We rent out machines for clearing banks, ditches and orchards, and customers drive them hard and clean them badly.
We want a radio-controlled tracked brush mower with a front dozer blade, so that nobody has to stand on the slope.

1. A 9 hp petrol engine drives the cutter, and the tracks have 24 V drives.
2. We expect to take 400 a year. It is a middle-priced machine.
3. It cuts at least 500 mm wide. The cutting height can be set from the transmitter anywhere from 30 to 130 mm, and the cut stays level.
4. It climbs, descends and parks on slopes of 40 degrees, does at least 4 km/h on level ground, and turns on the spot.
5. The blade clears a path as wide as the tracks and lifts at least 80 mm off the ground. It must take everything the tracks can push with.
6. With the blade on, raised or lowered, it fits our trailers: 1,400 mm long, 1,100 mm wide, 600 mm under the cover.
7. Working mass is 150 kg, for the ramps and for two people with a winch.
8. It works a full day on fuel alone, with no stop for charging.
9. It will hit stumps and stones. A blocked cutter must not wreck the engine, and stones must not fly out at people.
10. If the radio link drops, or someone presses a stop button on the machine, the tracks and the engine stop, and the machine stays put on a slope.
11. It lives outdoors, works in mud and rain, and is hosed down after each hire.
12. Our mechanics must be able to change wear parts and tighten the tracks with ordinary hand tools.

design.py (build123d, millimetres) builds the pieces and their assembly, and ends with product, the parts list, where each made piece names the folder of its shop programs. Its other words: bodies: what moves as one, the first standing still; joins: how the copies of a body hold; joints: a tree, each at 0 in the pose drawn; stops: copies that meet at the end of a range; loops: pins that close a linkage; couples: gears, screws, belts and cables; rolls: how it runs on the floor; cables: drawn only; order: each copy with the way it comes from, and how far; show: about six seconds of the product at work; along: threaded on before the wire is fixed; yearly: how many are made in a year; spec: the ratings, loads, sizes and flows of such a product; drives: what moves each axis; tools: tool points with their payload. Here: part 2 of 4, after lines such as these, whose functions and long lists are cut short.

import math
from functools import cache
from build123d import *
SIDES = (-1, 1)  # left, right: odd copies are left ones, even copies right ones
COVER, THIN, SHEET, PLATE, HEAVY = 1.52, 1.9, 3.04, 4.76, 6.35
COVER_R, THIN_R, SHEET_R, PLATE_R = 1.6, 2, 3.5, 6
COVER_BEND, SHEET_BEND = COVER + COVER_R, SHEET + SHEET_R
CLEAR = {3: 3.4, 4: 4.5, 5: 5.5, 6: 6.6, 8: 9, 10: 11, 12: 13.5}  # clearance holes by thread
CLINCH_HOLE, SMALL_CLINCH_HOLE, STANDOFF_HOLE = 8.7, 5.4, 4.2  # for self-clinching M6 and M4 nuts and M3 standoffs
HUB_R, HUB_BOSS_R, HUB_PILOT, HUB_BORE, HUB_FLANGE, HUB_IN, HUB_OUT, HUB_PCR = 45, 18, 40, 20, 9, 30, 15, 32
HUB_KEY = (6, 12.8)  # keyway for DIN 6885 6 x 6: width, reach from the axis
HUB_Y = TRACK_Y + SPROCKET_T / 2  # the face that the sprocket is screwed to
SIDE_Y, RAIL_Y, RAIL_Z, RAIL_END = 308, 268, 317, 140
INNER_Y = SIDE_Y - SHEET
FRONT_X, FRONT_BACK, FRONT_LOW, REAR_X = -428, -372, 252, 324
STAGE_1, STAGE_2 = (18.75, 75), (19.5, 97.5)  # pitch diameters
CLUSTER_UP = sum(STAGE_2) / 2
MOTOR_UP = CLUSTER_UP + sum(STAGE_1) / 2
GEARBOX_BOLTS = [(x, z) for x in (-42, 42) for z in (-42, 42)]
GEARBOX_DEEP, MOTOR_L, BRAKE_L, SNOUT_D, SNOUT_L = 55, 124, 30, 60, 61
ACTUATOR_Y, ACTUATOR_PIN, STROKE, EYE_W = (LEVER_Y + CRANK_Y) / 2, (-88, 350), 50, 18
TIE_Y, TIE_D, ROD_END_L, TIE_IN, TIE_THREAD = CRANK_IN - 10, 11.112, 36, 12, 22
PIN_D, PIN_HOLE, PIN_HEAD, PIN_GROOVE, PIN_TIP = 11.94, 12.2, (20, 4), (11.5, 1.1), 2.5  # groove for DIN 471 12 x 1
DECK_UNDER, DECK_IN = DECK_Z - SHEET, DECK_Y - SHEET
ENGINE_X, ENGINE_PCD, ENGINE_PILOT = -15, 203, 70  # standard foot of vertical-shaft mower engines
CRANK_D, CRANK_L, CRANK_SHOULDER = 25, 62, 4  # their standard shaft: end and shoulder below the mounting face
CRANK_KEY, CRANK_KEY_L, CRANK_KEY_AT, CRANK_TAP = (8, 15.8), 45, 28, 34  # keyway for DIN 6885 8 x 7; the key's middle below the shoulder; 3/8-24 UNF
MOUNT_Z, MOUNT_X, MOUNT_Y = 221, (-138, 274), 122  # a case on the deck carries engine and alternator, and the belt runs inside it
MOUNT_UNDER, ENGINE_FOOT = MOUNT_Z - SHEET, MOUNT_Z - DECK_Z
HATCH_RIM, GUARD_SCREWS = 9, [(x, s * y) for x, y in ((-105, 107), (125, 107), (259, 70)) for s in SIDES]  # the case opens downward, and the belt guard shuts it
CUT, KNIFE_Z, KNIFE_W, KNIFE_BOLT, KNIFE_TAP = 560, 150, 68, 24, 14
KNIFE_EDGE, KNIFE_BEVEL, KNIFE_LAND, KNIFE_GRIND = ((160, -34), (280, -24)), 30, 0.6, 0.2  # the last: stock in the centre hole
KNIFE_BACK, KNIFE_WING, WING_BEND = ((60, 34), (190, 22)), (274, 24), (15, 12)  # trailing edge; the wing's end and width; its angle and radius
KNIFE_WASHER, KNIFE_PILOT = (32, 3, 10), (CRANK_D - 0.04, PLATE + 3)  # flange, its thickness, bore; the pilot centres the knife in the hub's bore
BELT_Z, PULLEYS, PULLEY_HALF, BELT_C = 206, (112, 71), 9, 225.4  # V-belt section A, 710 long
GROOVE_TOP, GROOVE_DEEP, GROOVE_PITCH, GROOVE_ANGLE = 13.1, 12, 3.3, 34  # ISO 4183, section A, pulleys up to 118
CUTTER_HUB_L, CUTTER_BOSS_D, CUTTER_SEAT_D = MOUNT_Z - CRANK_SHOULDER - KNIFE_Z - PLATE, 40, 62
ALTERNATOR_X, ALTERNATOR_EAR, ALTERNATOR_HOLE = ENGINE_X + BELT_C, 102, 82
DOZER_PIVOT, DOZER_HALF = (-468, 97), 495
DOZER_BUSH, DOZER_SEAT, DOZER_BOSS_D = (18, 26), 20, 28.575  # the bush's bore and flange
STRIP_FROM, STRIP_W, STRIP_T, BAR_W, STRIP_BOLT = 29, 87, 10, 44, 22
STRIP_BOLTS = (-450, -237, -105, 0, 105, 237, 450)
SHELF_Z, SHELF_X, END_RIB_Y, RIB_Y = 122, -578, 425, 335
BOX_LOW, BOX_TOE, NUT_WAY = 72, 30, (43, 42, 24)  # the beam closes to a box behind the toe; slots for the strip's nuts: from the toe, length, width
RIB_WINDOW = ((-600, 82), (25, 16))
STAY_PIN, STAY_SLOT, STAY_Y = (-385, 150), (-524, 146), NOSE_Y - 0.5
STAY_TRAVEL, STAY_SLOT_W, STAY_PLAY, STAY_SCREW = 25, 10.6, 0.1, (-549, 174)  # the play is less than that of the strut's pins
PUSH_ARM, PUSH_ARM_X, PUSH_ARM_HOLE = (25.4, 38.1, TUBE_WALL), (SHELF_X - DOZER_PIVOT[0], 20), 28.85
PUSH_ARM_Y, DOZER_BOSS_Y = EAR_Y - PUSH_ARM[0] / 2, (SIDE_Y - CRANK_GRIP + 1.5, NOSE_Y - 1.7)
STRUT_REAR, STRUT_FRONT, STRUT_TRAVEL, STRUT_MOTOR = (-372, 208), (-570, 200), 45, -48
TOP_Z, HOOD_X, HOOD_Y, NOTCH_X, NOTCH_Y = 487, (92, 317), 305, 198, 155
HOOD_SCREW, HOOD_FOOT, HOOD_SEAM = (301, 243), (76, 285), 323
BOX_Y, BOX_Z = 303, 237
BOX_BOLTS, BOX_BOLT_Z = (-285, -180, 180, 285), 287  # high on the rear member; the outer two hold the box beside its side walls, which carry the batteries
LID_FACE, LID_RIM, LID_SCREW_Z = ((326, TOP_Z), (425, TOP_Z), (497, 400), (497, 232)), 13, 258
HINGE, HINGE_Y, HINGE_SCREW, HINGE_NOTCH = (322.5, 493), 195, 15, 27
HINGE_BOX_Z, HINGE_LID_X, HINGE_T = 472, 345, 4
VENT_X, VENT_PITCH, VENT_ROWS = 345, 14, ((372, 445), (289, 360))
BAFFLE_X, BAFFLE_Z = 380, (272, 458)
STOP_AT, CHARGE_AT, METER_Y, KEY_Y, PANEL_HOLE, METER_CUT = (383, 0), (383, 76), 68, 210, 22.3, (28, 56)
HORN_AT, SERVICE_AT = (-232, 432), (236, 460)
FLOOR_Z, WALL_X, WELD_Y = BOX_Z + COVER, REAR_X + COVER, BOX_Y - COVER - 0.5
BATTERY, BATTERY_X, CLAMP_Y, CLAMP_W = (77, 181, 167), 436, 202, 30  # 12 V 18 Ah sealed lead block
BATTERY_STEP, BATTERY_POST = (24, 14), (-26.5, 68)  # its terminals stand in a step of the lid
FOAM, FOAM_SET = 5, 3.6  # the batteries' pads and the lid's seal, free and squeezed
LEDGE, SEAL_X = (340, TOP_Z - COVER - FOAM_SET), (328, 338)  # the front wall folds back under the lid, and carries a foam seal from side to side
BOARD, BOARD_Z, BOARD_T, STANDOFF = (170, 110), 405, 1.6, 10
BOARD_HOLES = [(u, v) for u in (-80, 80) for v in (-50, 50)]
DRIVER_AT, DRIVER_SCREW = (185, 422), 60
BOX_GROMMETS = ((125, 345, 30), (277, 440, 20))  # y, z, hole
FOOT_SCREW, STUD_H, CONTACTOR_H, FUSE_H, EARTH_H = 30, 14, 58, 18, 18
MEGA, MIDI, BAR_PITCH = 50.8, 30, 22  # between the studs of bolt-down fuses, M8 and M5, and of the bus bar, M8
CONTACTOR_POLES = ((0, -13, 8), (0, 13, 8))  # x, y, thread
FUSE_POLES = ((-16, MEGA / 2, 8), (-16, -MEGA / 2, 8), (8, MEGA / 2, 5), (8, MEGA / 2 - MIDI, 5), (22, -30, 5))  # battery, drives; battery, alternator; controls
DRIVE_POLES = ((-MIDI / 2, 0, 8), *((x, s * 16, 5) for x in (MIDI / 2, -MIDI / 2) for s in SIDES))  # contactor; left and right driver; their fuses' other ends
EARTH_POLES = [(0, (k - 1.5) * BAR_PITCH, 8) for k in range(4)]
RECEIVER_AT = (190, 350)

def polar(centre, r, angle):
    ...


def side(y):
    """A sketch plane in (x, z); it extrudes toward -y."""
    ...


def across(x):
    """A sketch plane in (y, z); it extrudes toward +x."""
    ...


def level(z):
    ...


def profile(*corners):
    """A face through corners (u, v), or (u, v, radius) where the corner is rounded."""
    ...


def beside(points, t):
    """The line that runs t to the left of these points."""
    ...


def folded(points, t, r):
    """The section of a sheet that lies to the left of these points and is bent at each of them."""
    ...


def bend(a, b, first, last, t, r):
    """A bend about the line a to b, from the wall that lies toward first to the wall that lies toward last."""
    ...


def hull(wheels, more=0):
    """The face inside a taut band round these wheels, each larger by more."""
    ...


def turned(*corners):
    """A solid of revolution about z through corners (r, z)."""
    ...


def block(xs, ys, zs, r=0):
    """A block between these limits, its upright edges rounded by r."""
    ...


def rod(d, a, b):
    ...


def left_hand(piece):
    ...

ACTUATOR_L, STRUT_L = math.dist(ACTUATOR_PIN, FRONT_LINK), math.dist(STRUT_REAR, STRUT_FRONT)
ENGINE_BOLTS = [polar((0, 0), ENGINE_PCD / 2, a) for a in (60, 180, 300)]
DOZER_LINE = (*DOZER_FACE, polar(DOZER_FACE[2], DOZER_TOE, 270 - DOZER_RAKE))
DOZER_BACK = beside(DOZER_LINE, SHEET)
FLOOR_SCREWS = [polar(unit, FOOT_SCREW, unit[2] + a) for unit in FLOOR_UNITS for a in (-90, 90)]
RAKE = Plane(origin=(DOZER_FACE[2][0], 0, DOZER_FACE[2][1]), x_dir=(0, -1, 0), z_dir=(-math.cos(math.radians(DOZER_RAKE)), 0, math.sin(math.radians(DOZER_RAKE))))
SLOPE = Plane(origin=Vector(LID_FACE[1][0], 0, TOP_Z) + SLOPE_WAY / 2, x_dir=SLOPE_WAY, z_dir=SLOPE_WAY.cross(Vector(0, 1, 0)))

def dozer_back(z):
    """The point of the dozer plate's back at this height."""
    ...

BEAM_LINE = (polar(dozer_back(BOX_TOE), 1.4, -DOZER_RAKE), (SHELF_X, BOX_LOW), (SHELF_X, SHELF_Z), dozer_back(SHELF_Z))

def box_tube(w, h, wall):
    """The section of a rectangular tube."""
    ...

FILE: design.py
def vee_groove(pitch_d, z):
    """The corners (r, z) of a pulley's groove, downward."""
    r, floor = pitch_d / 2 + GROOVE_PITCH, GROOVE_TOP / 2 - GROOVE_DEEP * math.tan(math.radians(GROOVE_ANGLE / 2))
    return [(r, z + GROOVE_TOP / 2), (r - GROOVE_DEEP, z + floor), (r - GROOVE_DEEP, z - floor), (r, z - GROOVE_TOP / 2)]


def make_cutter_hub():
    z, r, bore, boss = BELT_Z - KNIFE_Z - PLATE, PULLEYS[0] / 2 + GROOVE_PITCH, CRANK_D / 2, CUTTER_BOSS_D / 2
    with BuildPart() as hub:
        add(turned((bore, 0), (bore, CUTTER_HUB_L - 0.5), (bore + 0.5, CUTTER_HUB_L), (boss, CUTTER_HUB_L), (boss, z + PULLEY_HALF), (r, z + PULLEY_HALF), *vee_groove(PULLEYS[0], z), (r, z - PULLEY_HALF),
                   (CUTTER_SEAT_D / 2, z - PULLEY_HALF), (CUTTER_SEAT_D / 2, 0)))
        add(block((0, CRANK_KEY[1]), (-CRANK_KEY[0] / 2, CRANK_KEY[0] / 2), (0, CUTTER_HUB_L)), mode=Mode.SUBTRACT)
        for s in SIDES:  # M6 for the knife's shear bolts
            add(Pos(0, s * KNIFE_BOLT, 0) * turned((0, 0), (3, 0), (3, KNIFE_TAP), (2.5, KNIFE_TAP), (2.5, KNIFE_TAP + 3), (0, KNIFE_TAP + 4.5)), mode=Mode.SUBTRACT)
    return hub.part


def knife_blank():
    """Each wing stands behind the blade's trailing edge, which sweeps out to it in one radius."""
    (start, waist), (end, wide), (angle, r), crease = KNIFE_BACK[1], KNIFE_WING, WING_BEND, KNIFE_W / 2
    with BuildPart() as blank:
        with BuildSketch():
            half = [*KNIFE_EDGE, (end, crease - 8), (end, crease), (start, crease), (start, waist, 10), (*KNIFE_BACK[0], 100)]
            add(profile(*half, *[(-p[0], -p[1], *p[2:]) for p in half]))
            Circle(CRANK_D / 2 - KNIFE_GRIND, mode=Mode.SUBTRACT)
            with Locations((-KNIFE_BOLT, 0), (KNIFE_BOLT, 0)):
                Circle(CLEAR[6] / 2, mode=Mode.SUBTRACT)
        extrude(amount=PLATE)
        lead = (r + PLATE) * math.tan(math.radians(angle / 2))
        wing = Solid.extrude(across(start) * folded([(crease, 0), (crease + lead, 0), polar((crease + lead, 0), wide, angle)], PLATE, r), (end - start, 0, 0))
        add([wing, Rot(0, 0, 180) * wing])  # the wings lift the grass
    return blank.part


def make_knife():
    a, b = (Vector(*p, KNIFE_LAND) for p in KNIFE_EDGE)
    way = (b - a).normalized()
    wedge = profile((-5, -5 * math.tan(math.radians(KNIFE_BEVEL))), (9, 9 * math.tan(math.radians(KNIFE_BEVEL))), (-5, 9))
    bevel = Solid.extrude(Plane(origin=a - way * 120, x_dir=(-way.Y, way.X, 0), z_dir=way) * wedge, way * 260)
    with BuildPart() as knife:
        add(knife_blank())
        add([bevel, Rot(0, 0, 180) * bevel], mode=Mode.SUBTRACT)
        Hole(CRANK_D / 2)
    return knife.part


def make_knife_washer():
    """Centres the knife on the hub, and carries it when the shear bolts have gone."""
    (flange, t, bore), (pilot, long) = KNIFE_WASHER, KNIFE_PILOT
    with BuildPart() as washer:
        with BuildSketch(Plane.XZ):
            add(profile((bore / 2, -t), (flange / 2, -t), (flange / 2, 0), (pilot / 2, 0), (pilot / 2, long - 0.6), (pilot / 2 - 0.6, long), (bore / 2, long)))
        revolve(axis=Axis.Z)
    return washer.part


def make_belt_guard():
    with BuildPart() as guard:
        with BuildSketch(level(DECK_UNDER)):
            with Locations((sum(MOUNT_X) / 2, 0)):
                RectangleRounded(MOUNT_X[1] - MOUNT_X[0], 2 * MOUNT_Y, 12)
            with Locations((ENGINE_X, 0)):
                Circle(CUTTER_SEAT_D / 2 + 1.5, mode=Mode.SUBTRACT)
            with Locations(*GUARD_SCREWS):
                Circle(CLEAR[6] / 2, mode=Mode.SUBTRACT)
        extrude(amount=-COVER)
    return guard.part


# ---------------------------------------------------------------- dozer
def make_dozer_plate():
    with BuildPart() as plate:
        with BuildSketch(side(0)):
            add(folded(DOZER_LINE, SHEET, SHEET_R))
        extrude(amount=DOZER_HALF, both=True)
        fillet(plate.edges().filter_by(lambda e: abs(e.length - SHEET) < 0.01).group_by(Axis.Z)[-1], 32)
        with BuildSketch(RAKE):
            with Locations(*[(y, -STRIP_FROM - STRIP_BOLT) for y in STRIP_BOLTS]):
                Circle(CLEAR[8] / 2)
        extrude(amount=-SHEET, mode=Mode.SUBTRACT)
    return plate.part


def dozer_strip(wide, t):
    with BuildPart() as strip:
        with BuildSketch():
            RectangleRounded(2 * DOZER_HALF, wide, 2, align=(Align.CENTER, Align.MAX))
            with Locations(*[(y, -STRIP_BOLT) for y in STRIP_BOLTS]):
                Circle(CLEAR[8] / 2, mode=Mode.SUBTRACT)
        extrude(amount=t)
    return strip.part


def make_wear_strip():
    return dozer_strip(STRIP_W, STRIP_T)


def make_clamp_bar():
    return dozer_strip(BAR_W, SHEET)


def make_dozer_beam():
    toe, heel = (Vector(x, 0, z) for x, z in BEAM_LINE[:2])
    with BuildPart() as beam:
        with BuildSketch(side(0)):
            add(folded(BEAM_LINE, THIN, THIN_R))
        extrude(amount=END_RIB_Y, both=True)
        with BuildSketch(Plane(origin=toe, x_dir=heel - toe, z_dir=(heel - toe).cross(Vector(0, 1, 0)))):  # ways to the strip's nuts, and drains
            with Locations(*[(NUT_WAY[0], y) for y in STRIP_BOLTS[1:-1]]):
                SlotOverall(*NUT_WAY[1:])
        extrude(amount=THIN, mode=Mode.SUBTRACT)
    return beam.part


@cache
def make_beam_web():
    """Stands inside the dozer's beam, in line with a push arm."""
    toe, heel, knee, _ = beside(BEAM_LINE, THIN)
    with BuildPart() as web:
        with BuildSketch(side(SHEET / 2)):
            add(profile(tuple(Vector(toe) + (Vector(heel) - Vector(toe)) * 0.15)[:2], (*heel, 5), (*knee, 5), dozer_back(knee[1]), DOZER_BACK[2], dozer_back(BOX_TOE + 16)))
        extrude(amount=SHEET)
    return web.part


@cache
def make_end_rib():
    with BuildPart() as rib:
        with BuildSketch(side(SHEET / 2)):
            top = dozer_back(232)
            add(profile(top, DOZER_BACK[1], DOZER_BACK[2], dozer_back(24), (-680, 22), (-576, 60, 4), (-570, 122, 4), (-622, 166, 20), (top[0] + 4, top[1])))
            with Locations(RIB_WINDOW[0]):
                RectangleRounded(*RIB_WINDOW[1], 2, mode=Mode.SUBTRACT)
        extrude(amount=SHEET)
    return rib.part


@cache
def make_dozer_rib():
    with BuildPart() as rib:
        with BuildSketch(side(SHEET / 2)):
            top = dozer_back(215)
            add(profile(top, DOZER_BACK[1], dozer_back(SHELF_Z + 6), (dozer_back(SHELF_Z)[0] + 6, SHELF_Z), (SHELF_X - 12, SHELF_Z), (SHELF_X - 12, SHELF_Z + 4), (top[0] + 4, top[1])))
        extrude(amount=SHEET)
    return rib.part


@cache
def make_dozer_strut_lug():
    x, z = STRUT_FRONT
    with BuildPart() as lug:
        with BuildSketch(side(PLATE / 2)):
            add(profile(dozer_back(165), dozer_back(SHELF_Z + 6), (dozer_back(SHELF_Z)[0] + 6, SHELF_Z), (SHELF_X - THIN - THIN_R, SHELF_Z), (x + 13, z - 6, 20), (x + 13, z + 14, 12), (x - 12, z + 14, 10), (x - 28, 172, 20)))
            with Locations(STRUT_FRONT):
                Circle(5.2, mode=Mode.SUBTRACT)
        extrude(amount=PLATE)
    return lug.part


@cache
def make_push_arm():
    with BuildPart() as arm:
        extrude(across(PUSH_ARM_X[0]) * box_tube(*PUSH_ARM), amount=PUSH_ARM_X[1] - PUSH_ARM_X[0])
        add(rod(PUSH_ARM_HOLE, (0, -20, 0), (0, 20, 0)), mode=Mode.SUBTRACT)
    return arm.part


@cache
def make_dozer_boss():
    half = (DOZER_BOSS_Y[1] - DOZER_BOSS_Y[0]) / 2
    with BuildPart() as boss:
        add(turned((DOZER_SEAT / 2 + 0.4, half), (DOZER_BOSS_D / 2, half), (DOZER_BOSS_D / 2, -half), (DOZER_SEAT / 2 + 0.4, -half), (DOZER_SEAT / 2, 0.4 - half), (DOZER_SEAT / 2, half - 0.4)))
    return boss.part


@cache
def make_stay_ear():
    low = DOZER_PIVOT[1] - STAY_SLOT[1]
    with BuildPart() as ear:
        with BuildSketch(side(HEAVY / 2)):
            add(profile((-22, low, 3), (26, low, 3), (12, 14, 12), (-12, 14, 12)))
            Circle(5.1, mode=Mode.SUBTRACT)
        extrude(amount=HEAVY)
    return ear.part


@cache
def make_right_stay():
    top, front, flange = 182 - PLATE - PLATE_R, -562, (-531, -402)
    slot_from = STAY_SLOT[0] + (STAY_SLOT_W - 10) / 2 - STAY_PLAY
    with BuildPart() as stay:
        with BuildSketch(side(STAY_Y)):
            add(profile((front, 186, 8), (front, 142, 8), (front + 22, 124, 8), (-368, 124, 16), (-368, top - 5, 14), (flange[1], top - 5), (flange[1], top),
                        (flange[0], top), (flange[0], top - 5, 2), (flange[0] - 5, top - 5, 2), (flange[0] - 5, 186, 4)))
            with Locations(STAY_PIN):
                Circle(PIN_HOLE / 2, mode=Mode.SUBTRACT)
            with Locations(STAY_SCREW):
                Circle(CLEAR[6] / 2, mode=Mode.SUBTRACT)
            with Locations((slot_from + STAY_TRAVEL / 2, STAY_SLOT[1])):
                SlotCenterToCenter(STAY_TRAVEL, STAY_SLOT_W, mode=Mode.SUBTRACT)  # with the blade down the pin bears on the front end, so the stays take the push on the edge
        extrude(amount=PLATE)
        add(bend((flange[0], STAY_Y - PLATE - PLATE_R, top), (flange[1], STAY_Y - PLATE - PLATE_R, top), (0, 1, 0), (0, 0, 1), PLATE, PLATE_R))
        add(block(flange, (STAY_Y - 28, STAY_Y - PLATE - PLATE_R), (182 - PLATE, 182)))
    return stay.part


def make_left_stay():
    return left_hand(make_right_stay())


# ---------------------------------------------------------------- hood, rear box and lid
def make_hood():
    (front, rear), top, edge = HOOD_X, TOP_Z - COVER_BEND, HOOD_Y - COVER_BEND
    lip, tongue, back, back_y = front + COVER_BEND, 103, HOOD_SEAM - COVER_BEND, HINGE_Y - HINGE_NOTCH
    with BuildPart() as hood:
        with BuildSketch(level(TOP_Z)):
            half = [(back, back_y), (rear, back_y), (rear, HINGE_Y + HINGE_NOTCH), (HOOD_SEAM, HINGE_Y + HINGE_NOTCH), (HOOD_SEAM, edge - 1), (rear, edge - 1), (rear, edge),
                    (lip + 1, edge), (lip + 1, edge - 1), (lip, edge - 1), (lip, NOTCH_Y), (NOTCH_X + COVER_BEND + 2, NOTCH_Y, 12), (NOTCH_X + COVER_BEND + 2, tongue), (NOTCH_X + COVER_BEND, tongue)]
            add(profile(*half, *[(p[0], -p[1], *p[2:]) for p in half[::-1]]))
            with Locations(*[(HOOD_SCREW[0], s * HOOD_SCREW[1]) for s in SIDES]):
                Circle(CLEAR[6] / 2, mode=Mode.SUBTRACT)
        extrude(amount=-COVER)
        add(bend((NOTCH_X + COVER_BEND, -tongue, top), (NOTCH_X + COVER_BEND, tongue, top), (0, 0, 1), (-1, 0, 0), COVER, COVER_R))
        with BuildSketch(across(NOTCH_X)):  # stiffens the edge behind the engine
            add(profile((-tongue, top), (-tongue, 438, 8), (tongue, 438, 8), (tongue, top)))
        extrude(amount=COVER)
        add(bend((back, -back_y, top), (back, back_y, top), (0, 0, 1), (1, 0, 0), COVER, COVER_R))
        add(block((HOOD_SEAM - COVER, HOOD_SEAM), (-back_y, back_y), (TOP_Z - 16, top)))  # stiffens the rear edge
        for s in SIDES:
            add(bend((lip + 1, s * edge, top), (rear, s * edge, top), (0, 0, 1), (0, s, 0), COVER, COVER_R))
            with BuildSketch(side(s * (HOOD_Y - COVER / 2))):
                add(profile((lip + 1, top), (lip + 1, top - 2), (front, top - 2), (front, RAIL_Z + 1), (160, RAIL_Z + 1, 3), (160, 412, 52), (246, 412, 50), (268, 389, 10), (rear - 6, 389, 6), (rear - 3, top - 2), (rear, top - 2), (rear, top)))
                add(profile((112, 474, 1.5), (112, 457, 1.5), (152, 474, 1.5)), mode=Mode.SUBTRACT)
                for k in range(3):  # slanted vents
                    low, high = Vector(115, 439 - 23.5 * k), Vector(175 + 41 * k, 468)
                    SlotCenterPoint((low + high) / 2, high, 9, mode=Mode.SUBTRACT)
            extrude(amount=COVER / 2, both=True)
            foot = (s * (HOOD_FOOT[1] - 15), s * (HOOD_FOOT[1] + 15))
            add(bend((lip, s * NOTCH_Y, top), (lip, s * (edge - 1), top), (0, 0, 1), (-1, 0, 0), COVER, COVER_R))
            with BuildSketch(across(front)):
                add(profile((s * NOTCH_Y, top), (s * NOTCH_Y, 330, 6), (foot[0], 330, 3), (foot[0], RAIL_Z + COVER_BEND), (foot[1], RAIL_Z + COVER_BEND), (s * (edge - 1), 330), (s * (edge - 1), top)))
                with Locations(SERVICE_AT if s > 0 else HORN_AT):
                    Circle(8.1 if s > 0 else CLINCH_HOLE / 2, mode=Mode.SUBTRACT)
            extrude(amount=COVER)
            add(bend((front - COVER_R, foot[0], RAIL_Z + COVER_BEND), (front - COVER_R, foot[1], RAIL_Z + COVER_BEND), (1, 0, 0), (0, 0, -1), COVER, COVER_R))
            with BuildSketch(level(RAIL_Z)):
                add(profile((front - COVER_R, foot[0]), (HOOD_FOOT[0] - 11, foot[0], 4), (HOOD_FOOT[0] - 11, foot[1], 4), (front - COVER_R, foot[1])))
                with Locations((HOOD_FOOT[0], s * HOOD_FOOT[1])):
                    Circle(CLEAR[6] / 2, mode=Mode.SUBTRACT)
            extrude(amount=COVER)
    return hood.part


def make_rear_box():
    back, low, edge = LID_FACE[2][0] - COVER, BOX_Z + COVER_BEND, BOX_Y - COVER_BEND
    start, end = REAR_X + COVER_BEND + 1, back - COVER_BEND - 1
    rim, lip = beside(LID_FACE, -4), LID_SCREW_Z + 14
    corner = [(end, low + 2), (back - COVER, low + 2), (back - COVER, lip), (end, lip)]  # under the lid's rim a side wall reaches the rear lip
    with BuildPart() as box:
        with BuildSketch(side(0)):  # floor
            add(folded([(REAR_X, low + 2), (REAR_X, BOX_Z), (back, BOX_Z), (back, low + 2)], COVER, COVER_R))
        extrude(amount=edge - 1, both=True)
        with BuildSketch(side(0)):  # front wall, ledge and rear lip: their ends are welded to the side walls across a gap of 0.5
            add(folded([LEDGE, (REAR_X, LEDGE[1]), (REAR_X, low + 2)], COVER, COVER_R))
            add(folded([(back, low + 2), (back, lip)], COVER, COVER_R))
        extrude(amount=WELD_Y, both=True)
        for s in SIDES:
            add(block((start, end), sorted((s * (edge - 1), s * edge)), (BOX_Z, FLOOR_Z)))
            add(bend((start, s * edge, low), (end, s * edge, low), (0, 0, -1), (0, s, 0), COVER, COVER_R))
            with BuildSketch(side(s * (BOX_Y - COVER / 2))):
                add(profile((start, low), (end, low), *corner, (end, rim[2][1] + 2, 3), (*rim[1], 3), (REAR_X + 1, rim[0][1], 2), (REAR_X + 1, low + 2), (start, low + 2)))
                for bottom, top in VENT_ROWS:
                    with Locations(*[(VENT_X + VENT_PITCH * k, (bottom + top) / 2) for k in range(6)]):
                        SlotOverall(top - bottom, 5, rotation=90, mode=Mode.SUBTRACT)
                with Locations(*[(BAFFLE_X, z) for z in BAFFLE_Z]):
                    Circle(CLEAR[6] / 2, mode=Mode.SUBTRACT)
            extrude(amount=COVER / 2, both=True)
        wall_holes = [*((y, BOX_BOLT_Z, CLEAR[8]) for y in BOX_BOLTS), *((u, BOARD_Z + v, STANDOFF_HOLE) for u, v in BOARD_HOLES)]
        for s in SIDES:
            wall_holes += [(s * y, z, d) for y, z, d in BOX_GROMMETS] + [(RECEIVER_AT[0] + s * FOOT_SCREW, RECEIVER_AT[1], CLEAR[5])]
            wall_holes += [hole for k in SIDES for hole in ((s * HINGE_Y + k * HINGE_SCREW, HINGE_BOX_Z, CLEAR[4]), (s * DRIVER_AT[0] + k * DRIVER_SCREW, DRIVER_AT[1], CLEAR[5]))]
        add([rod(d, (REAR_X, y, z), (WALL_X, y, z)) for y, z, d in wall_holes], mode=Mode.SUBTRACT)
        add(rod(CLINCH_HOLE, (back - COVER, 0, LID_SCREW_Z), (back, 0, LID_SCREW_Z)), mode=Mode.SUBTRACT)
        with Locations(*[(*p, FLOOR_Z) for p in FLOOR_SCREWS]):
            Hole(CLEAR[5] / 2, COVER)
        with Locations(*[(BATTERY_X, s * CLAMP_Y, FLOOR_Z) for s in SIDES]):
            Hole(CLINCH_HOLE / 2, COVER)
    return box.part


@cache
def make_hood_tab():
    """Carries the hood on the outside of the box's front wall."""
    with BuildPart() as tab:
        with BuildSketch(side(0)):
            add(folded([(REAR_X, TOP_Z - 23), (REAR_X, TOP_Z - COVER), (HOOD_SCREW[0] - 12, TOP_Z - COVER)], COVER, COVER_R))
        extrude(amount=14, both=True)
        with Locations((HOOD_SCREW[0], 0, TOP_Z - COVER)):
            Hole(CLINCH_HOLE / 2, COVER)
    return tab.part


def make_lid():
    edge = HOOD_Y - COVER_BEND + 0.5
    axis, hem = beside(LID_FACE, -COVER_BEND), beside(LID_FACE, -LID_RIM)
    with BuildPart() as lid:
        with BuildSketch(side(0)):
            add(folded(LID_FACE[::-1], COVER, COVER_R))
        extrude(amount=edge - 1, both=True)
        for k in range(3):  # a mitred rim on both sides of each face
            a, b, c, d = (Vector(p[0], 0, p[1]) for p in (axis[k], axis[k + 1], hem[k + 1], hem[k]))
            way = (b - a).normalized()
            normal = way.cross(Vector(0, 1, 0))
            a, d, b, c = a + way * (k > 0), d + way * (k > 0), b - way * (k < 2), c - way * (k < 2)
            for s in SIDES:
                y = Vector(0, s, 0)
                add(Solid.extrude(Face(Wire.make_polygon([p + y * (edge - 1) + normal * r for p, r in ((a, COVER_R), (b, COVER_R), (b, COVER_BEND), (a, COVER_BEND))])), y))
                add(bend(a + y * edge, b + y * edge, normal, y, COVER, COVER_R))
                add(Solid.extrude(Face(Wire.make_polygon([p + y * (edge + COVER_R) for p in (a, b, c, d)])), y * COVER))
        with BuildSketch(level(TOP_Z)):
            with Locations(STOP_AT, CHARGE_AT):
                Circle(PANEL_HOLE / 2)
            with Locations(*[(HINGE_LID_X, s * HINGE_Y + k * HINGE_SCREW) for s in SIDES for k in SIDES]):
                Circle(SMALL_CLINCH_HOLE / 2)
        extrude(amount=-COVER, mode=Mode.SUBTRACT)
        with BuildSketch(SLOPE):
            with Locations((0, KEY_Y)):
                Circle(PANEL_HOLE / 2)
                Rectangle(3.2, 12.95, align=(Align.CENTER, Align.MIN))  # notch for the switch's lug
            with Locations((0, METER_Y)):
                Rectangle(*METER_CUT)
        extrude(amount=-COVER, mode=Mode.SUBTRACT)
        add(rod(CLEAR[6] + 1, (LID_FACE[2][0] - COVER, 0, LID_SCREW_Z), (LID_FACE[2][0], 0, LID_SCREW_Z)), mode=Mode.SUBTRACT)
    return lid.part


@cache
def make_vent_baffle():
    """Keeps spray from the vents off the electrics."""
    low, high = BAFFLE_Z
    with BuildPart() as baffle:
        with BuildSketch(across(-42)):
            add(folded([(0, low - 11), (0, low + 13), (-13, low + 13), (-13, high - 13), (0, high - 13), (0, high + 11)], COVER, COVER_R))
        extrude(amount=84)
        for z in BAFFLE_Z:
            add(rod(CLINCH_HOLE, (0, -COVER, z), (0, 0, z)), mode=Mode.SUBTRACT)
    return baffle.part


def make_battery_clamp():
    wall, top, claw = BATTERY[1] + 0.8, BATTERY[2] + FOAM_SET, BATTERY[0] / 2 + 0.7
    with BuildPart() as clamp:
        with BuildSketch(across(-CLAMP_W / 2)):
            add(folded([(-CLAMP_Y - 11, 0), (-wall, 0), (-wall, top), (wall, top), (wall, 0), (CLAMP_Y + 11, 0)], SHEET, SHEET_R))
        extrude(amount=CLAMP_W)
        for s in SIDES:  # claws before and behind each battery
            with BuildSketch(side(s * BATTERY[1] / 2)):
                add(folded([(-claw, top - 32), (-claw, top), (claw, top), (claw, top - 32)], SHEET, SHEET_R))
            extrude(amount=15, both=True)
        with Locations(*[(0, s * CLAMP_Y, SHEET) for s in SIDES]):
            Hole(CLEAR[6] / 2, SHEET)
    return clamp.part


def make_control_board():
    with BuildPart() as board:
        with BuildSketch():
            RectangleRounded(*BOARD, 3)
            with Locations(*BOARD_HOLES):
                Circle(1.6, mode=Mode.SUBTRACT)
        extrude(amount=BOARD_T)
    return board.part


# ---------------------------------------------------------------- bought: engine (origin: its axis at the deck's level) and alternator (on its mounting face)
COWL = Plane(origin=(0, 0, 249), x_dir=polar((0, 0), 1, 4)[:1] + (0, math.sin(math.radians(4))), z_dir=(-math.sin(math.radians(4)), 0, math.cos(math.radians(4))))
COWL_PLAN = ((-216, 40), (-204, 76), (-160, 104), (-95, 128), (-25, 139), (40, 132), (92, 104), (126, 56))  # x, half width
COWL_ROWS = ((-192, 38, 3), (-178, 62, 18), (-152, 82, 31), (-112, 102, 42), (-68, 114, 47), (-22, 119, 45), (24, 115, 38), (66, 100, 28), (98, 74, 17), (118, 36, 4))  # x, half width, height
BLOWER_Z, CYLINDER_Z, FILLER, AERIAL_FOOT = 172, 92, (118, -84), (-45, 146, 232)


def cowl_plan(plane, nose, scale):
    half = [(max(x, nose + (x - COWL_PLAN[0][0]) * 0.4) * scale, y * scale) for x, y in COWL_PLAN]
    points = [*half, (136 * scale, 0), *[(x, -y) for x, y in half[::-1]]]
    return plane * Wire([Edge.make_spline(points, periodic=True, parameters=list(range(len(points) + 1)))])


def cowl_width(x):
    a, b = next((a, b) for a, b in zip(COWL_ROWS, COWL_ROWS[1:]) if x <= b[0])
    return a[1] + (b[1] - a[1]) * (x - a[0]) / (b[0] - a[0])


def make_engine_cowl():
    sections = []
    for x, half, high in COWL_ROWS:
        arch = [(x, half * math.cos(math.radians(a)), high * math.sin(math.radians(a)) ** 1.1 if 0 < a < 180 else 0) for a in range(0, 181, 20)]
        sections.append(Wire([Edge.make_spline(arch, parameters=list(range(10))), Edge.make_line(arch[-1], arch[0])]))
    cells = [(x, y) for i in range(19) for j in range(8) for x, y in [(-164 + 11.3 * i, 26 + 13 * j + 6.5 * (i % 2))] if 26 + 0.0009 * (x + 164) ** 2 <= y <= cowl_width(x) - 13]
    with BuildPart() as cowl:
        add(COWL * Solid.make_loft(sections))
        with BuildSketch(COWL.offset(4)):
            with Locations(*[(x, s * y) for x, y in cells for s in SIDES]):
                RegularPolygon(5.7, 6)  # the honeycomb air inlet
            with Locations(*[(x, 0) for x in (-118, -100, -82, -64, 58, 72, 86)]):
                Rectangle(9, 18)
            for r, spread in ((50, 52), (58, 46), (70, 36), (82, 30)):  # slots round the recoil starter
                for start in (-spread, 16):
                    SlotArc(Edge.make_circle(r, start_angle=start, end_angle=start + spread - 16), 4)
        extrude(amount=60, mode=Mode.SUBTRACT)
        with BuildSketch(COWL.offset(39.5)):
            Ellipse(42, 46)  # the flat of the recoil starter
        extrude(amount=20, mode=Mode.SUBTRACT)
    return cowl.part


def make_engine_tank():
    with BuildPart() as tank:
        add(Solid.make_loft([cowl_plan(level(BLOWER_Z), -170, 0.86), cowl_plan(level(BLOWER_Z + 14), -180, 0.92), cowl_plan(COWL.offset(-32), -205, 0.95), cowl_plan(COWL.offset(-26), -216, 0.99),
                             cowl_plan(COWL.offset(-9), -216, 1), cowl_plan(COWL, -216, 0.95)], ruled=True))
        add(rod(44, (*FILLER, 200), (*FILLER, 286)))  # filler neck
        add(rod(20, (*AERIAL_FOOT[:2], 212), AERIAL_FOOT))
        add(rod(6, (*AERIAL_FOOT[:2], AERIAL_FOOT[2] - 15), AERIAL_FOOT), mode=Mode.SUBTRACT)  # M6
        add(rod(184, (0, 0, BLOWER_Z), (0, 0, 222)), mode=Mode.SUBTRACT)  # the flywheel's room
    return tank.part

def make_fuel_cap():
    with BuildPart() as cap:
        add(turned((0, 0), (26, 0), (26, 19, 5), (0, 21)))
        with PolarLocations(27.5, 12):
            Cylinder(3.5, 50, mode=Mode.SUBTRACT)
    return cap.part


def make_engine_block():
    foot, pilot = ENGINE_FOOT, ENGINE_FOOT - SHEET
    with BuildPart() as engine:
        add(turned((0, pilot), (ENGINE_PILOT / 2, pilot), (ENGINE_PILOT / 2, foot), (92, foot), (96, 52), (102, 52), (102, 62), (0, 62)))  # sump
        add([rod(30, (*p, foot), (*p, foot + 34)) for p in ENGINE_BOLTS])
        add(block((-85, 90), (-88, 88), (62, BLOWER_Z - 6), 40))
        add(rod(222, (0, 0, BLOWER_Z - 6), (0, 0, BLOWER_Z)))
        add(rod(86, (-200, 0, CYLINDER_Z), (-80, 0, CYLINDER_Z)))
        with BuildSketch(*[across(-104 - 10 * k) for k in range(10)]):  # cooling fins
            with Locations((0, CYLINDER_Z)):
                RectangleRounded(124, 112, 18)
        extrude(amount=3)
        add(block((-236, -200), (-58, 58), (CYLINDER_Z - 50, CYLINDER_Z + 50), 8))  # head
        add(rod(30, (-218, -130, CYLINDER_Z + 20), (-218, 92, CYLINDER_Z + 20)))  # inlet and exhaust ports
        add(rod(26, (38, 70, 50), (38, 165, 50)))
        add(rod(22, (38, 165, 37), (38, 165, 186)))  # oil filler tube
        add([rod(10, (*p, foot), (*p, foot + 26)) for p in ENGINE_BOLTS], mode=Mode.SUBTRACT)  # M10
        add(rod(30.2, (0, 0, pilot), (0, 0, BLOWER_Z)), mode=Mode.SUBTRACT)
        add(rod(150, (0, 0, 40), (0, 0, 140)), mode=Mode.SUBTRACT)  # crankcase
        add(rod(70, (-196, 0, CYLINDER_Z), (-60, 0, CYLINDER_Z)), mode=Mode.SUBTRACT)
    return engine.part


def make_crankshaft():
    shoulder, end, r = ENGINE_FOOT - CRANK_SHOULDER, ENGINE_FOOT - CRANK_L, CRANK_D / 2 - 0.01
    with BuildPart() as shaft:
        add(turned((4.7625, end), (r - 0.8, end), (r, end + 0.8), (r, shoulder), (15, shoulder), (15, 40.1), (56, 40.1), (56, 60), (15, 60), (15, 120), (56, 120), (56, 139.9), (15, 139.9),
                   (15, 178), (86, 178), (86, 200), (0, 200), (0, end + CRANK_TAP), (4.7625, end + CRANK_TAP)))  # tapped 3/8-24 UNF
        with Locations((0, 0, 208)):
            with PolarLocations(68, 16):
                Box(34, 3, 16)  # fan
        with BuildSketch(side(CRANK_D / 2 - 4)):
            with Locations((0, shoulder - CRANK_KEY_AT)):
                SlotOverall(CRANK_KEY_L, CRANK_KEY[0], rotation=90)
        extrude(amount=-6, mode=Mode.SUBTRACT)
    return shaft.part


def make_valve_cover():
    with BuildPart() as cover:
        with BuildSketch(across(-236)):
            with Locations((0, CYLINDER_Z)):
                RectangleRounded(104, 92, 12)
        extrude(amount=-4)
        add(block((-262, -240), (-40, 40), (CYLINDER_Z - 36, CYLINDER_Z + 36)))
        fillet(cover.edges().group_by(Axis.X)[0], 9)
        add([rod(10, (-245, y, CYLINDER_Z + z), (-240, y, CYLINDER_Z + z)) for y in (-45, 45) for z in (-38, 38)])
    return cover.part


def make_air_cleaner():
    with BuildPart() as cleaner:
        add(block((-238, -88), (-214, -130), (84, 180), 14))
        chamfer(cleaner.edges().group_by(Axis.Z)[-1], 8)
        add(block((-242, -84), (-184, -176), (80, 183), 3))  # the lid's seam and its two clips
        add([block((x, x + 22), (-196, -158), (176, 187), 3) for x in (-210, -140)])
    return cleaner.part


def make_carburettor():
    with BuildPart() as carburettor:
        add(rod(34, (-88, -152, 128), (-20, -152, 128)))
        add(rod(44, (-52, -152, 82), (-52, -152, 120)))  # float bowl
        add(block((-70, 44), (-176, -128), (150, 156), 6))  # governor plate, lever and spring
        add(rod(14, (-52, -152, 128), (-52, -152, 166)))
        add(rod(9, (-52, -166, 160), (34, -166, 160)))
        add(rod(14, (34, -166, 150), (34, -166, 170)))
        add(block((22, 30), (-179, -172), (104, 152)))
    return carburettor.part


def make_silencer():
    with BuildPart() as silencer:
        add(block((-244, -96), (92, 206), (52, 168), 20))
        fillet(silencer.edges().group_by(Axis.Z)[-1], 10)
        add([block((-222, -118), (y, y + 7), (164, 170), 3) for y in range(110, 190, 15)], mode=Mode.SUBTRACT)  # slots of the guard
        add([block((x, x + 7), (202, 210), (72, 148)) for x in range(-218, -120, 15)], mode=Mode.SUBTRACT)
        add([block((-250, -240), (y, y + 7), (72, 148)) for y in range(116, 185, 15)], mode=Mode.SUBTRACT)
    return silencer.part


def make_starter_motor():
    with BuildPart() as starter:
        add(rod(60, (78, -126, 48), (78, -126, 146)))
        fillet(starter.edges(), 4)
        add(block((30, 70), (-110, -88), (96, 130)))
        add(rod(8, (100, -126, 110), (120, -126, 110)))  # terminal of its solenoid
    return starter.part


def make_dipstick():
    with BuildPart() as dipstick:
        add(turned((0, 0), (17, 0), (17, 14, 4), (0, 18)))
        add(block((-13, 13), (-3, 3), (10, 30), 2))
    return dipstick.part


def make_recoil_handle():
    with BuildPart() as handle:
        add(turned((0, 0), (7, 0), (6, 22), (0, 22)))
        add(rod(20, (-36, 0, 26), (36, 0, 26)))
        fillet(handle.edges().filter_by(GeomType.CIRCLE).filter_by(lambda e: abs(e.center().X) > 30), 6)
    return handle.part


def make_aerial():
    with BuildPart() as aerial:
        add(turned((0, -12), (3, -12), (3, 0), (8, 0), (8, 12), (4, 22), (0, 22)))
        add(rod(3.5, (0, 0, 18), (10, -14, 84)))
        with Locations((10, -14, 84)):
            Sphere(3)
    return aerial.part


def make_alternator():
    with BuildPart() as alternator:
        add(turned((8.6, 0), (56, 0), (63, 12), (63, 112, 12), (40, 128), (0, 128), (0, 116), (8.6, 116), (8.6, 96), (47, 96), (47, 28), (8.6, 28)))
        with BuildSketch():
            with Locations((0, -80), (0, 80)):
                SlotCenterToCenter(2 * (ALTERNATOR_EAR - 80), 28, rotation=90)
        extrude(amount=22)
        with Locations((0, 0, 100), (0, 0, 22)):
            with PolarLocations(64, 12, 15):
                Box(10, 10, 14, mode=Mode.SUBTRACT)  # cooling slots
        add([rod(8, (24, y, 120), (24, y, 142)) for y in (-18, 18)])  # B+ and B-
        add([rod(8, (0, s * ALTERNATOR_EAR, 0), (0, s * ALTERNATOR_EAR, 22)) for s in SIDES], mode=Mode.SUBTRACT)  # M8
    return alternator.part


def make_alternator_rotor():
    z, r = BELT_Z - MOUNT_Z, PULLEYS[1] / 2 + GROOVE_PITCH
    with BuildPart() as rotor:
        add(turned((0, 115.9), (8.55, 115.9), (8.55, 92), (46, 92), (46, 32), (8.55, 32), (8.55, -0.1), (14, -0.1), (14, z + PULLEY_HALF), (r, z + PULLEY_HALF), *vee_groove(PULLEYS[1], z), (r, z - PULLEY_HALF), (0, z - PULLEY_HALF)))
    return rotor.part


def make_v_belt():
    wheels = ((0, 0, PULLEYS[0] / 2), (BELT_C, 0, PULLEYS[1] / 2))
    path = hull(wheels).outer_wire()
    start, way = path.position_at(0), path.tangent_at(0)
    low = 6.5 - 8 * math.tan(math.radians(GROOVE_ANGLE / 2))
    section = profile((GROOVE_PITCH, -6.55), (GROOVE_PITCH, 6.55), (GROOVE_PITCH - 8, low + 0.05), (GROOVE_PITCH - 8, -low - 0.05))
    with BuildPart() as belt:
        sweep(Plane(origin=start, x_dir=(way.Y, -way.X, 0), z_dir=way) * section, path=path)
    return belt.part


# ---------------------------------------------------------------- bought: track gearmotor (origin: the output shaft at the mounting face; +y is outward)
def shaft_y(z, *corners):
    """A solid of revolution along y at height z, through corners (r, y)."""
    return Pos(0, 0, z) * Rot(-90, 0, 0) * turned(*corners)


@cache
def make_gearbox_housing():
    with BuildPart() as housing:
        with BuildSketch(side(0)):
            RectangleRounded(112, 112, 14)
        extrude(amount=GEARBOX_DEEP)
        with BuildSketch(side(-5)):
            add(hull(((0, 0, 55), (0, MOTOR_UP, 52))))
        extrude(amount=GEARBOX_DEEP - 5)
        add(shaft_y(0, (0, 0), (SNOUT_D / 2, 0), (SNOUT_D / 2, SNOUT_L - 1), (SNOUT_D / 2 - 1, SNOUT_L), (0, SNOUT_L)))
        add(shaft_y(MOTOR_UP, (0, -5), (38, -5), (36, 2, 3), (0, 2)))
        add([rod(9, (x, -6, MOTOR_UP + z), (x, -2.5, MOTOR_UP + z)) for x, z in (polar((0, 0), 45, a) for a in (0, 45, 135, 180))])  # heads of the case screws
        with BuildSketch(side(-11)):
            with Locations((0, 0)):
                Circle(STAGE_2[1] / 2 + 2)
            with Locations((0, CLUSTER_UP)):
                Circle(STAGE_1[1] / 2 + 3)
            with Locations((0, MOTOR_UP)):
                Circle(14)
        extrude(amount=37, mode=Mode.SUBTRACT)
        add(shaft_y(0, (0, -11), (20, -11), (20, 0), (23.5, 0), (23.5, 52), (20, 52), (20, SNOUT_L), (0, SNOUT_L)), mode=Mode.SUBTRACT)
        add(rod(12.1, (0, -53, CLUSTER_UP), (0, -7, CLUSTER_UP)), mode=Mode.SUBTRACT)
        add(rod(22, (0, -GEARBOX_DEEP, MOTOR_UP), (0, -40, MOTOR_UP)), mode=Mode.SUBTRACT)
        add([rod(8, (x, 0, z), (x, -22, z)) for x, z in GEARBOX_BOLTS], mode=Mode.SUBTRACT)  # M8
    return housing.part


@cache
def make_output_bearing():
    with BuildPart() as bearing:  # 6005
        add(shaft_y(0, (12.53, 0), (23.5, 0), (23.5, 12), (12.53, 12)))
    return bearing.part


@cache
def make_output_seal():
    with BuildPart() as seal:  # 25 x 40 x 7; the lip is drawn free, 0.8 inside the shaft
        add(shaft_y(0, (11.7, 2), (14.1, 0.4), (15, 0.8), (14.6, 5), (18, 5), (18, 0), (20, 0), (20, 7), (14, 7), (13.9, 5)))
    return seal.part


@cache
def make_output_shaft():
    seat = HUB_Y - HUB_IN - INNER_Y
    end, r = seat + HUB_IN + HUB_OUT - 1, HUB_BORE / 2 - 0.01
    with BuildPart() as shaft:
        add(shaft_y(0, (0, -31), (STAGE_2[1] / 2 - 0.3, -31), (STAGE_2[1] / 2 - 0.3, -13), (15, -13), (15, -0.05), (12.5, -0.05), (12.5, seat), (r, seat), (r, end - 0.5), (r - 0.5, end), (7, end), (7, end + 23), (0, end + 23)))  # M14
        with BuildSketch(across(HUB_BORE / 2 - 3.5)):
            with Locations((seat + 21, 0)):
                SlotOverall(32, HUB_KEY[0])
        extrude(amount=5, mode=Mode.SUBTRACT)
    return shaft.part


@cache
def make_gear_cluster():
    with BuildPart() as cluster:
        add(shaft_y(CLUSTER_UP, (0, -52.9), (6, -52.9), (6, -46), (STAGE_1[1] / 2 - 0.3, -46), (STAGE_1[1] / 2 - 0.3, -33), (STAGE_2[0] / 2 - 0.3, -33), (STAGE_2[0] / 2 - 0.3, -12), (6, -12), (6, -7.1), (0, -7.1)))
    return cluster.part


@cache
def make_motor_case():
    face, back = -GEARBOX_DEEP, -GEARBOX_DEEP - MOTOR_L
    with BuildPart() as case:
        add(shaft_y(MOTOR_UP, (6.05, face), (52, face), (52, back), (6.05, back), (6.05, back + 12), (46, back + 12), (46, face - 12), (6.05, face - 12)))
        with BuildSketch(side(face - 10)):
            with Locations((0, MOTOR_UP)):
                with PolarLocations(54, 24, 7.5):
                    Rectangle(8, 4)  # fins
        extrude(amount=MOTOR_L - 14)
        add(rod(18, (0, face - 30, MOTOR_UP + 50), (0, face - 30, MOTOR_UP + 66)))  # gland
    return case.part


@cache
def make_motor_stator():
    with BuildPart() as stator:
        with BuildSketch(side(-GEARBOX_DEEP - 24)):
            with Locations((0, MOTOR_UP)):
                Circle(46)
                Circle(27.5, mode=Mode.SUBTRACT)
                with PolarLocations(33, 12):
                    Rectangle(14, 3, mode=Mode.SUBTRACT)
        extrude(amount=MOTOR_L - 48)
    return stator.part


@cache
def make_motor_rotor():
    face, back = -GEARBOX_DEEP, -GEARBOX_DEEP - MOTOR_L
    with BuildPart() as rotor:
        add(shaft_y(MOTOR_UP, (0, -33), (STAGE_1[0] / 2 - 0.3, -33), (STAGE_1[0] / 2 - 0.3, -47), (6, -47), (6, face - 12.1), (9, face - 12.1), (9, face - 24), (27, face - 24), (27, back + 24), (9, back + 24),
                    (9, back + 12.1), (6, back + 12.1), (6, back - 6), (32, back - 6), (32, back - 11), (0, back - 11)))  # pinion, magnets, brake disc
    return rotor.part


@cache
def make_motor_brake():
    back = -GEARBOX_DEEP - MOTOR_L
    with BuildPart() as brake:
        add(shaft_y(MOTOR_UP, (8, back), (42, back), (42, back - BRAKE_L, 4), (0, back - BRAKE_L), (0, back - 11.2), (34, back - 11.2), (34, back - 5.8), (8, back - 5.8)))
        add([rod(d, (0, back - 22, MOTOR_UP + low), (0, back - 22, MOTOR_UP + high)) for d, low, high in ((6, 40, 64), (12, 64, 84))])  # hand release, for pushing the machine
    return brake.part


# ---------------------------------------------------------------- bought: actuators (origin: the rear pin; the rod points to +x)
def shaft_x(z, *corners):
    return Pos(0, 0, z) * Rot(0, 90, 0) * turned(*corners)


def eye(x, d, wide):
    return rod(d, (x, -wide / 2, 0), (x, wide / 2, 0))


@cache
def make_actuator_housing():
    with BuildPart() as housing:
        with BuildSketch(across(12)):
            add(hull(((0, 0, 21), (0, 47, 25))))
        extrude(amount=26)
        fillet(housing.edges().group_by(Axis.X)[0], 3)
        add([eye(0, 20, EYE_W), block((0, 13), (-EYE_W / 2, EYE_W / 2), (-10, 10))])
        with BuildSketch(across(38)):
            Circle(16)
            with Locations((0, -9), (0, 9)):
                RectangleRounded(35, 8, 3)  # screw ports of the tube's profile
        extrude(amount=100)
        with BuildSketch(across(138)):
            RectangleRounded(37, 36, 9)  # end cap with the wiper
        extrude(amount=12)
        add(rod(14, (-2, 0, 58), (13, 0, 58)))  # gland
        add(eye(0, 8.2, 40), mode=Mode.SUBTRACT)
        add(rod(20.2, (30, 0, 0), (150, 0, 0)), mode=Mode.SUBTRACT)
    return housing.part


@cache
def make_actuator_motor():
    with BuildPart() as motor:
        add(shaft_x(47, (0, 38), (24, 38), (24, 124), (24.6, 124), (24.6, 133, 3), (10, 134), (10, 138), (5, 138), (5, 146), (0, 146)))
    return motor.part


@cache
def make_actuator_rod():
    with BuildPart() as ram:
        add(shaft_x(0, (0, 31 + STROKE), (10, 31 + STROKE), (10, ACTUATOR_L - 36), (13, ACTUATOR_L - 36), (13, ACTUATOR_L - 22), (8.5, ACTUATOR_L - 16), (8.5, ACTUATOR_L - 7), (0, ACTUATOR_L - 7)))
        add(eye(ACTUATOR_L, 24, EYE_W))
        add(eye(ACTUATOR_L, PIN_HOLE - 0.1, 40), mode=Mode.SUBTRACT)
    return ram.part


def make_strut_housing():
    with BuildPart() as housing:
        with BuildSketch(across(23)):
            add(hull(((0, 0, 20), (STRUT_MOTOR, 0, 25))))
        extrude(amount=18)
        add([eye(0, 24, EYE_W), block((0, 24), (-EYE_W / 2, EYE_W / 2), (-12, 12)), rod(36, (41, 0, 0), (122, 0, 0))])
        add(Pos(0, STRUT_MOTOR, 0) * shaft_x(0, (0, 41), (24, 41), (24, 103, 4), (0, 103)))  # its motor
        add(eye(0, 10.2, 40), mode=Mode.SUBTRACT)
        add(rod(20.2, (34, 0, 0), (122, 0, 0)), mode=Mode.SUBTRACT)
    return housing.part


def make_strut_rod():
    with BuildPart() as ram:  # the rod, inside its dirt sleeve
        add(shaft_x(0, (0, 35 + STRUT_TRAVEL), (10, 35 + STRUT_TRAVEL), (10, 170), (18.3, 170), (18.3, 90), (21, 90), (21, 176, 3), (8.5, 178), (8.5, STRUT_L - 8), (0, STRUT_L - 8)))
        add(eye(STRUT_L, 26, EYE_W))
        add(eye(STRUT_L, 10.2, 40), mode=Mode.SUBTRACT)
    return ram.part


@cache
def make_rod_end():
    """ISO 12240-4 series K, M8; the shank points down."""
    with BuildPart() as body:
        Cylinder(11, 9, rotation=(90, 0, 0))
        fillet(body.edges().filter_by(GeomType.CIRCLE), 1.35)
        add(rod(12.5, (0, 0, -9.5), (0, 0, -ROD_END_L)))
        with BuildSketch(level(-ROD_END_L)):
            RegularPolygon(7, 6, major_radius=False)
        extrude(amount=5)
        add([rod(8, (0, 0, 16 - ROD_END_L), (0, 0, -ROD_END_L)), *(rod(17.7, (0, s * 4.05, 0), (0, s * 4.95, 0)) for s in SIDES)], mode=Mode.SUBTRACT)
        Sphere(7.97, mode=Mode.SUBTRACT)
    return body.part


@cache
def make_rod_end_ball():
    with BuildPart() as ball:
        Sphere(7.94)
        Box(16, 12, 16, mode=Mode.INTERSECT)
        add(eye(0, 8, 12), mode=Mode.SUBTRACT)
    return ball.part


# ---------------------------------------------------------------- bought: electrics (origin: the face they are fixed to; they stand toward +z)
def tapped(d, depth, *points):
    return [rod(d, (*p, 0), (*p, depth)) for p in points]


FEET = ((0, -FOOT_SCREW), (0, FOOT_SCREW))


@cache
def make_battery():
    wide, long, high = BATTERY
    with BuildPart() as battery:
        add(block((-wide / 2, wide / 2), (-long / 2, long / 2), (0, high), 3))
        add(block((-wide / 2, BATTERY_STEP[0] - wide / 2), (-long / 2, long / 2), (high - BATTERY_STEP[1], high)), mode=Mode.SUBTRACT)
        with Locations(*[(BATTERY_POST[0], s * BATTERY_POST[1], high - BATTERY_STEP[1] / 2) for s in SIDES]):
            Box(12, 12, BATTERY_STEP[1])  # bolt terminals
    return battery.part


@cache
def make_motor_driver():
    with BuildPart() as driver:
        add(block((-40, 40), (-75, 75), (0, 30), 3))
        add([block((x - 2, x + 2), (-72, 72), (30, 38)) for x in range(-36, 37, 9)])
        add(tapped(5, 12, (0, -DRIVER_SCREW), (0, DRIVER_SCREW)), mode=Mode.SUBTRACT)
    return driver.part


def stud_block(wide, long, high, poles, fuses=()):
    """poles: x, y, thread; fuses: the middle and the size of each fuse's body."""
    with BuildPart() as unit:
        add([block((-12, 12), (-38, 38), (0, 12), 6), block((-wide / 2, wide / 2), (-long / 2, long / 2), (0, high), 8)])
        add([rod(d, (x, y, high), (x, y, high + STUD_H)) for x, y, d in poles])
        for (x, y), size in fuses:
            with Locations((x, y, high + size[2] / 2)):
                Box(*size)
        add(tapped(5, 12, *FEET), mode=Mode.SUBTRACT)
    return unit.part


def make_contactor():
    return stud_block(44, 46, CONTACTOR_H, CONTACTOR_POLES)


def make_fuse_holder():
    return stud_block(64, 84, FUSE_H, FUSE_POLES, (((-16, 0), (19, 29, 11)), ((8, (MEGA - MIDI) / 2), (12, 16, 8)), ((22, -10), (5, 19, 12))))


def make_drive_fuse():
    return stud_block(52, 56, FUSE_H, DRIVE_POLES, [((0, s * 16), (16, 12, 8)) for s in SIDES])


def make_earth_bar():
    return stud_block(24, 90, EARTH_H, EARTH_POLES)


@cache
def make_terminal_boot():
    with BuildPart() as boot:
        add(turned((3.7, 0), (10, 0), (10, 13, 3), (6, 20), (3.7, 20)))  # drawn free, 0.6 under its stud
    return boot.part


def make_receiver():
    with BuildPart() as receiver:
        add([block((-8, 8), (-37, 37), (0, 12), 4), block((-18, 18), (-24, 24), (0, 17), 4)])
        add(tapped(5, 12, *FEET), mode=Mode.SUBTRACT)
    return receiver.part


@cache
def make_lamp():
    with BuildPart() as lamp:
        add([block((-22, 4), (-50, 50), (10, 58), 4), block((-12, 12), (-14, 14), (0, 20), 3)])
        add([block((4, 15), (y - 2, y + 2), (13, 55)) for y in range(-44, 45, 11)])
        add(tapped(8, 18, (0, 0)), mode=Mode.SUBTRACT)
    return lamp.part


@cache
def make_lamp_lens():
    with BuildPart() as lens:
        add(block((-24, -22), (-45, 45), (14, 54)))
        add([rod(15, (-26, y, z), (-24, y, z)) for y in range(-34, 35, 17) for z in (24, 44)])
    return lens.part


def panel_barrel(d, *head):
    """A threaded barrel for a panel hole, under a head through corners (r, z)."""
    with BuildPart() as barrel:
        add(turned((0, -14), (d / 2, -14), (d / 2, 0), *head))
    return barrel.part


def make_stop_body():
    return panel_barrel(22, (30, 0), (30, 2.5), (17, 5), (15, 12), (9.1, 12), (9.1, 3), (0, 3))


def make_stop_head():
    with BuildPart() as head:
        add(turned((0, 8), (9, 8), (9, 18), (18, 18, 1.5), (18, 31, 6), (0, 33)))
    return head.part


def make_switch_body():
    with BuildPart() as head:
        add(turned((8, -2), (8, -16), (11, -16), (11, 0), (15, 0), (15, 7.5), (13.5, 9), (11.65, 9), (11.65, 2), (0, 2), (0, -2)))
        add(block((-1.5, 1.5), (10.3, 12.7), (-1.6, 0)))  # the lug in the hole's notch
        add(block((-12, 12), (-2, 2), (-16, -13)), mode=Mode.SUBTRACT)  # keys the contact holder
    return head.part


def make_switch_handle():
    with BuildPart() as handle:
        add(rod(23, (0, 0, 2), (0, 0, 9.5)))
        with BuildSketch(level(9.3)):
            with Locations((0, 0.5)):
                RectangleRounded(8, 27, 3.5)
        extrude(amount=15.7, taper=3)
        fillet(handle.edges().group_by(Axis.Z)[-1], 0.8)
        add(block((-0.8, 0.8), (3.5, 12.5), (24.5, 25.5)), mode=Mode.SUBTRACT)  # pointer
    return handle.part.rotate(Axis.Z, 45)


def make_switch_nut():
    with BuildPart() as nut:
        with Locations((0, 0, -4.5)):
            Cylinder(14.3, 5)
            Cylinder(11, 5, mode=Mode.SUBTRACT)
            with PolarLocations(14.6, 12):
                Cylinder(1.2, 5, mode=Mode.SUBTRACT)
    return nut.part


def make_switch_contacts():
    with BuildPart() as contacts:
        add([block((-15, 15), (-17, 17), (-20, -12)), block((-4.9, 4.9), (-20, 20), (-45, -20))])
        add([rod(22.1, (0, 0, -16), (0, 0, -12)), *(rod(6.6, (0, s * 15, -45), (0, s * 15, -41)) for s in SIDES), *(block((-2.5, 2.5), (s * 20 - 4, s * 20 + 4), (-39, -35)) for s in SIDES)], mode=Mode.SUBTRACT)
        add([rod(5.8, (0, s * 15, -43), (0, s * 15, -41)) for s in SIDES])  # terminal screws
        add(block((-12, 12), (-1.97, 1.97), (-16, -13.1)))
    return contacts.part


def make_charge_socket():
    return panel_barrel(22, (21, 0), (21, 4), (23, 4), (23, 18, 3), (0, 19))


def make_service_socket():
    with BuildPart() as socket:
        add(panel_barrel(16, (11, 0), (11, 9, 2), (0, 9)))
        with BuildSketch():
            add(hull(((0, -15, 6), (0, 15, 6))))
        extrude(amount=4)
    return socket.part


@cache
def panel_nut(d):
    with BuildPart() as nut:
        with BuildSketch():
            RegularPolygon(d / 2 + 2.5, 8, major_radius=False)
            Circle(d / 2, mode=Mode.SUBTRACT)
        extrude(amount=5)
    return nut.part


def make_stop_contacts():
    with BuildPart() as contacts:
        add([block((-15, 15), (-15, 15), (-20, -14), 2), block((-19, 19), (-10, 10), (-46, -20), 1)])
        add([rod(6, (x, y, -46), (x, y, -44)) for x in (-14, 14) for y in (-5, 5)], mode=Mode.SUBTRACT)
    return contacts.part


def make_voltmeter():
    (wide, long), barb = (v / 2 - 0.1 for v in METER_CUT), -COVER - 0.05
    with BuildPart() as meter:
        add([block((-17, 17), (-31, 31), (0, 3), 2), block((-wide, wide), (-long, long), (-20, 0))])
        add(block((-10, 5), (-20, 20), (2.2, 3)), mode=Mode.SUBTRACT)
        with BuildSketch(across(-5)):
            for s in SIDES:
                add(profile((s * long, barb), (s * (long + 0.6), barb), (s * long, barb - 6)))
        extrude(amount=10)
    return meter.part


def make_horn():
    with BuildPart() as horn:
        add([block((-12, 40), (-13, 13), (0, 2.5), 3), Pos(38, 0, 0) * turned((0, 2.5), (12, 2.5), (24, 14, 6), (24, 30, 14), (0, 36))])
        Hole(CLEAR[6] / 2, 3)
    return horn.part


@cache
def make_hinge_leaf():
    """The leaf behind the hood, with its two knuckles and the pin; the origin is on the pin."""
    wall = REAR_X - HINGE[0]
    with BuildPart() as leaf:
        add([block((wall - 5, wall), (-25, 25), (HINGE_BOX_Z - HINGE[1] - 7, -5.2)), rod(4, (0, -25, 0), (0, 25, 0))])
        for ys in ((-25, -12.1), (12.1, 25)):
            add([rod(10, (0, ys[0], 0), (0, ys[1], 0)), block((wall - 5, wall), ys, (-6, 0))])
        add([rod(4, (wall - 5, s * HINGE_SCREW, HINGE_BOX_Z - HINGE[1]), (wall, s * HINGE_SCREW, HINGE_BOX_Z - HINGE[1])) for s in SIDES], mode=Mode.SUBTRACT)
    return leaf.part


@cache
def make_hinge_flap():
    low, hole = TOP_Z - HINGE[1], HINGE_LID_X - HINGE[0]
    with BuildPart() as flap:
        add([block((6, 36), (-25, 25), (low, low + HINGE_T), 2), rod(10, (0, -12, 0), (0, 12, 0)), block((0, 8), (-12, 12), (-4.5, -1))])
        add(rod(4.04, (0, -12, 0), (0, 12, 0)), mode=Mode.SUBTRACT)
        add([rod(CLEAR[4], (hole, s * HINGE_SCREW, low), (hole, s * HINGE_SCREW, low + HINGE_T)) for s in SIDES], mode=Mode.SUBTRACT)
    return flap.part


# ---------------------------------------------------------------- standard parts
HEXAGON = {6: (10, 4, 5.2, 7), 8: (13, 5.3, 6.8, 9.2), 10: (16, 6.4, 8.4, 11.4), 12: (18, 7.5, 10.8, 14.4), 14: (21, 8.8, 12.8, 17)}  # flats, head, nut, lock nut
FLANGE_HEAD = {6: (10, 6.6, 14.2, 1.1), 8: (13, 8.1, 18, 1.2), 10: (15, 9.2, 22.3, 1.5), 12: (16, 11.5, 26.6, 1.8)}  # DIN 6921: flats, height, flange, its edge


def hexagon(flats, low, high):
    prism = Solid.extrude(Pos(0, 0, low) * profile(*[polar((0, 0), flats / math.sqrt(3), 60 * k) for k in range(6)]), (0, 0, high - low))
    return prism & turned((0, low), (flats, low), (flats, high - flats * 0.3), (flats * 0.48, high), (0, high))


def shank(d, length):
    return turned((0, 0), (d / 2, 0), (d / 2, 0.1 * d - length), (0.4 * d, -length), (0, -length))


@cache
def hex_bolt(d, length):
    with BuildPart() as bolt:
        add([shank(d, length), hexagon(HEXAGON[round(d)][0], 0, HEXAGON[round(d)][1])])
    return bolt.part


@cache
def flange_bolt(d, length):
    flats, high, flange, edge = FLANGE_HEAD[round(d)]
    with BuildPart() as bolt:
        add([shank(d, length), turned((0, 0), (flange / 2, 0), (flange / 2, edge), (flats * 0.45, 2.2 * edge), (0, 2.2 * edge)), hexagon(flats, edge, high)])
    return bolt.part


@cache
def socket_screw(d, length, head, high, key, button=False):
    with BuildPart() as screw:
        add([shank(d, length), turned((0, 0), (head / 2, 0), (head / 2, high * (0.2 if button else 0.9)), *([(head * 0.4, high * 0.66)] if button else []), (head * (0.24 if button else 0.45), high), (0, high))])
        with BuildSketch(level(high)):
            RegularPolygon(key / 2, 6, major_radius=False)
        extrude(amount=-0.55 * high, mode=Mode.SUBTRACT)
    return screw.part


def cap_screw(d, length):
    return socket_screw(d, length, *{3: (5.5, 3, 2.5), 6: (10, 6, 5), 8: (13, 8, 6)}[d])
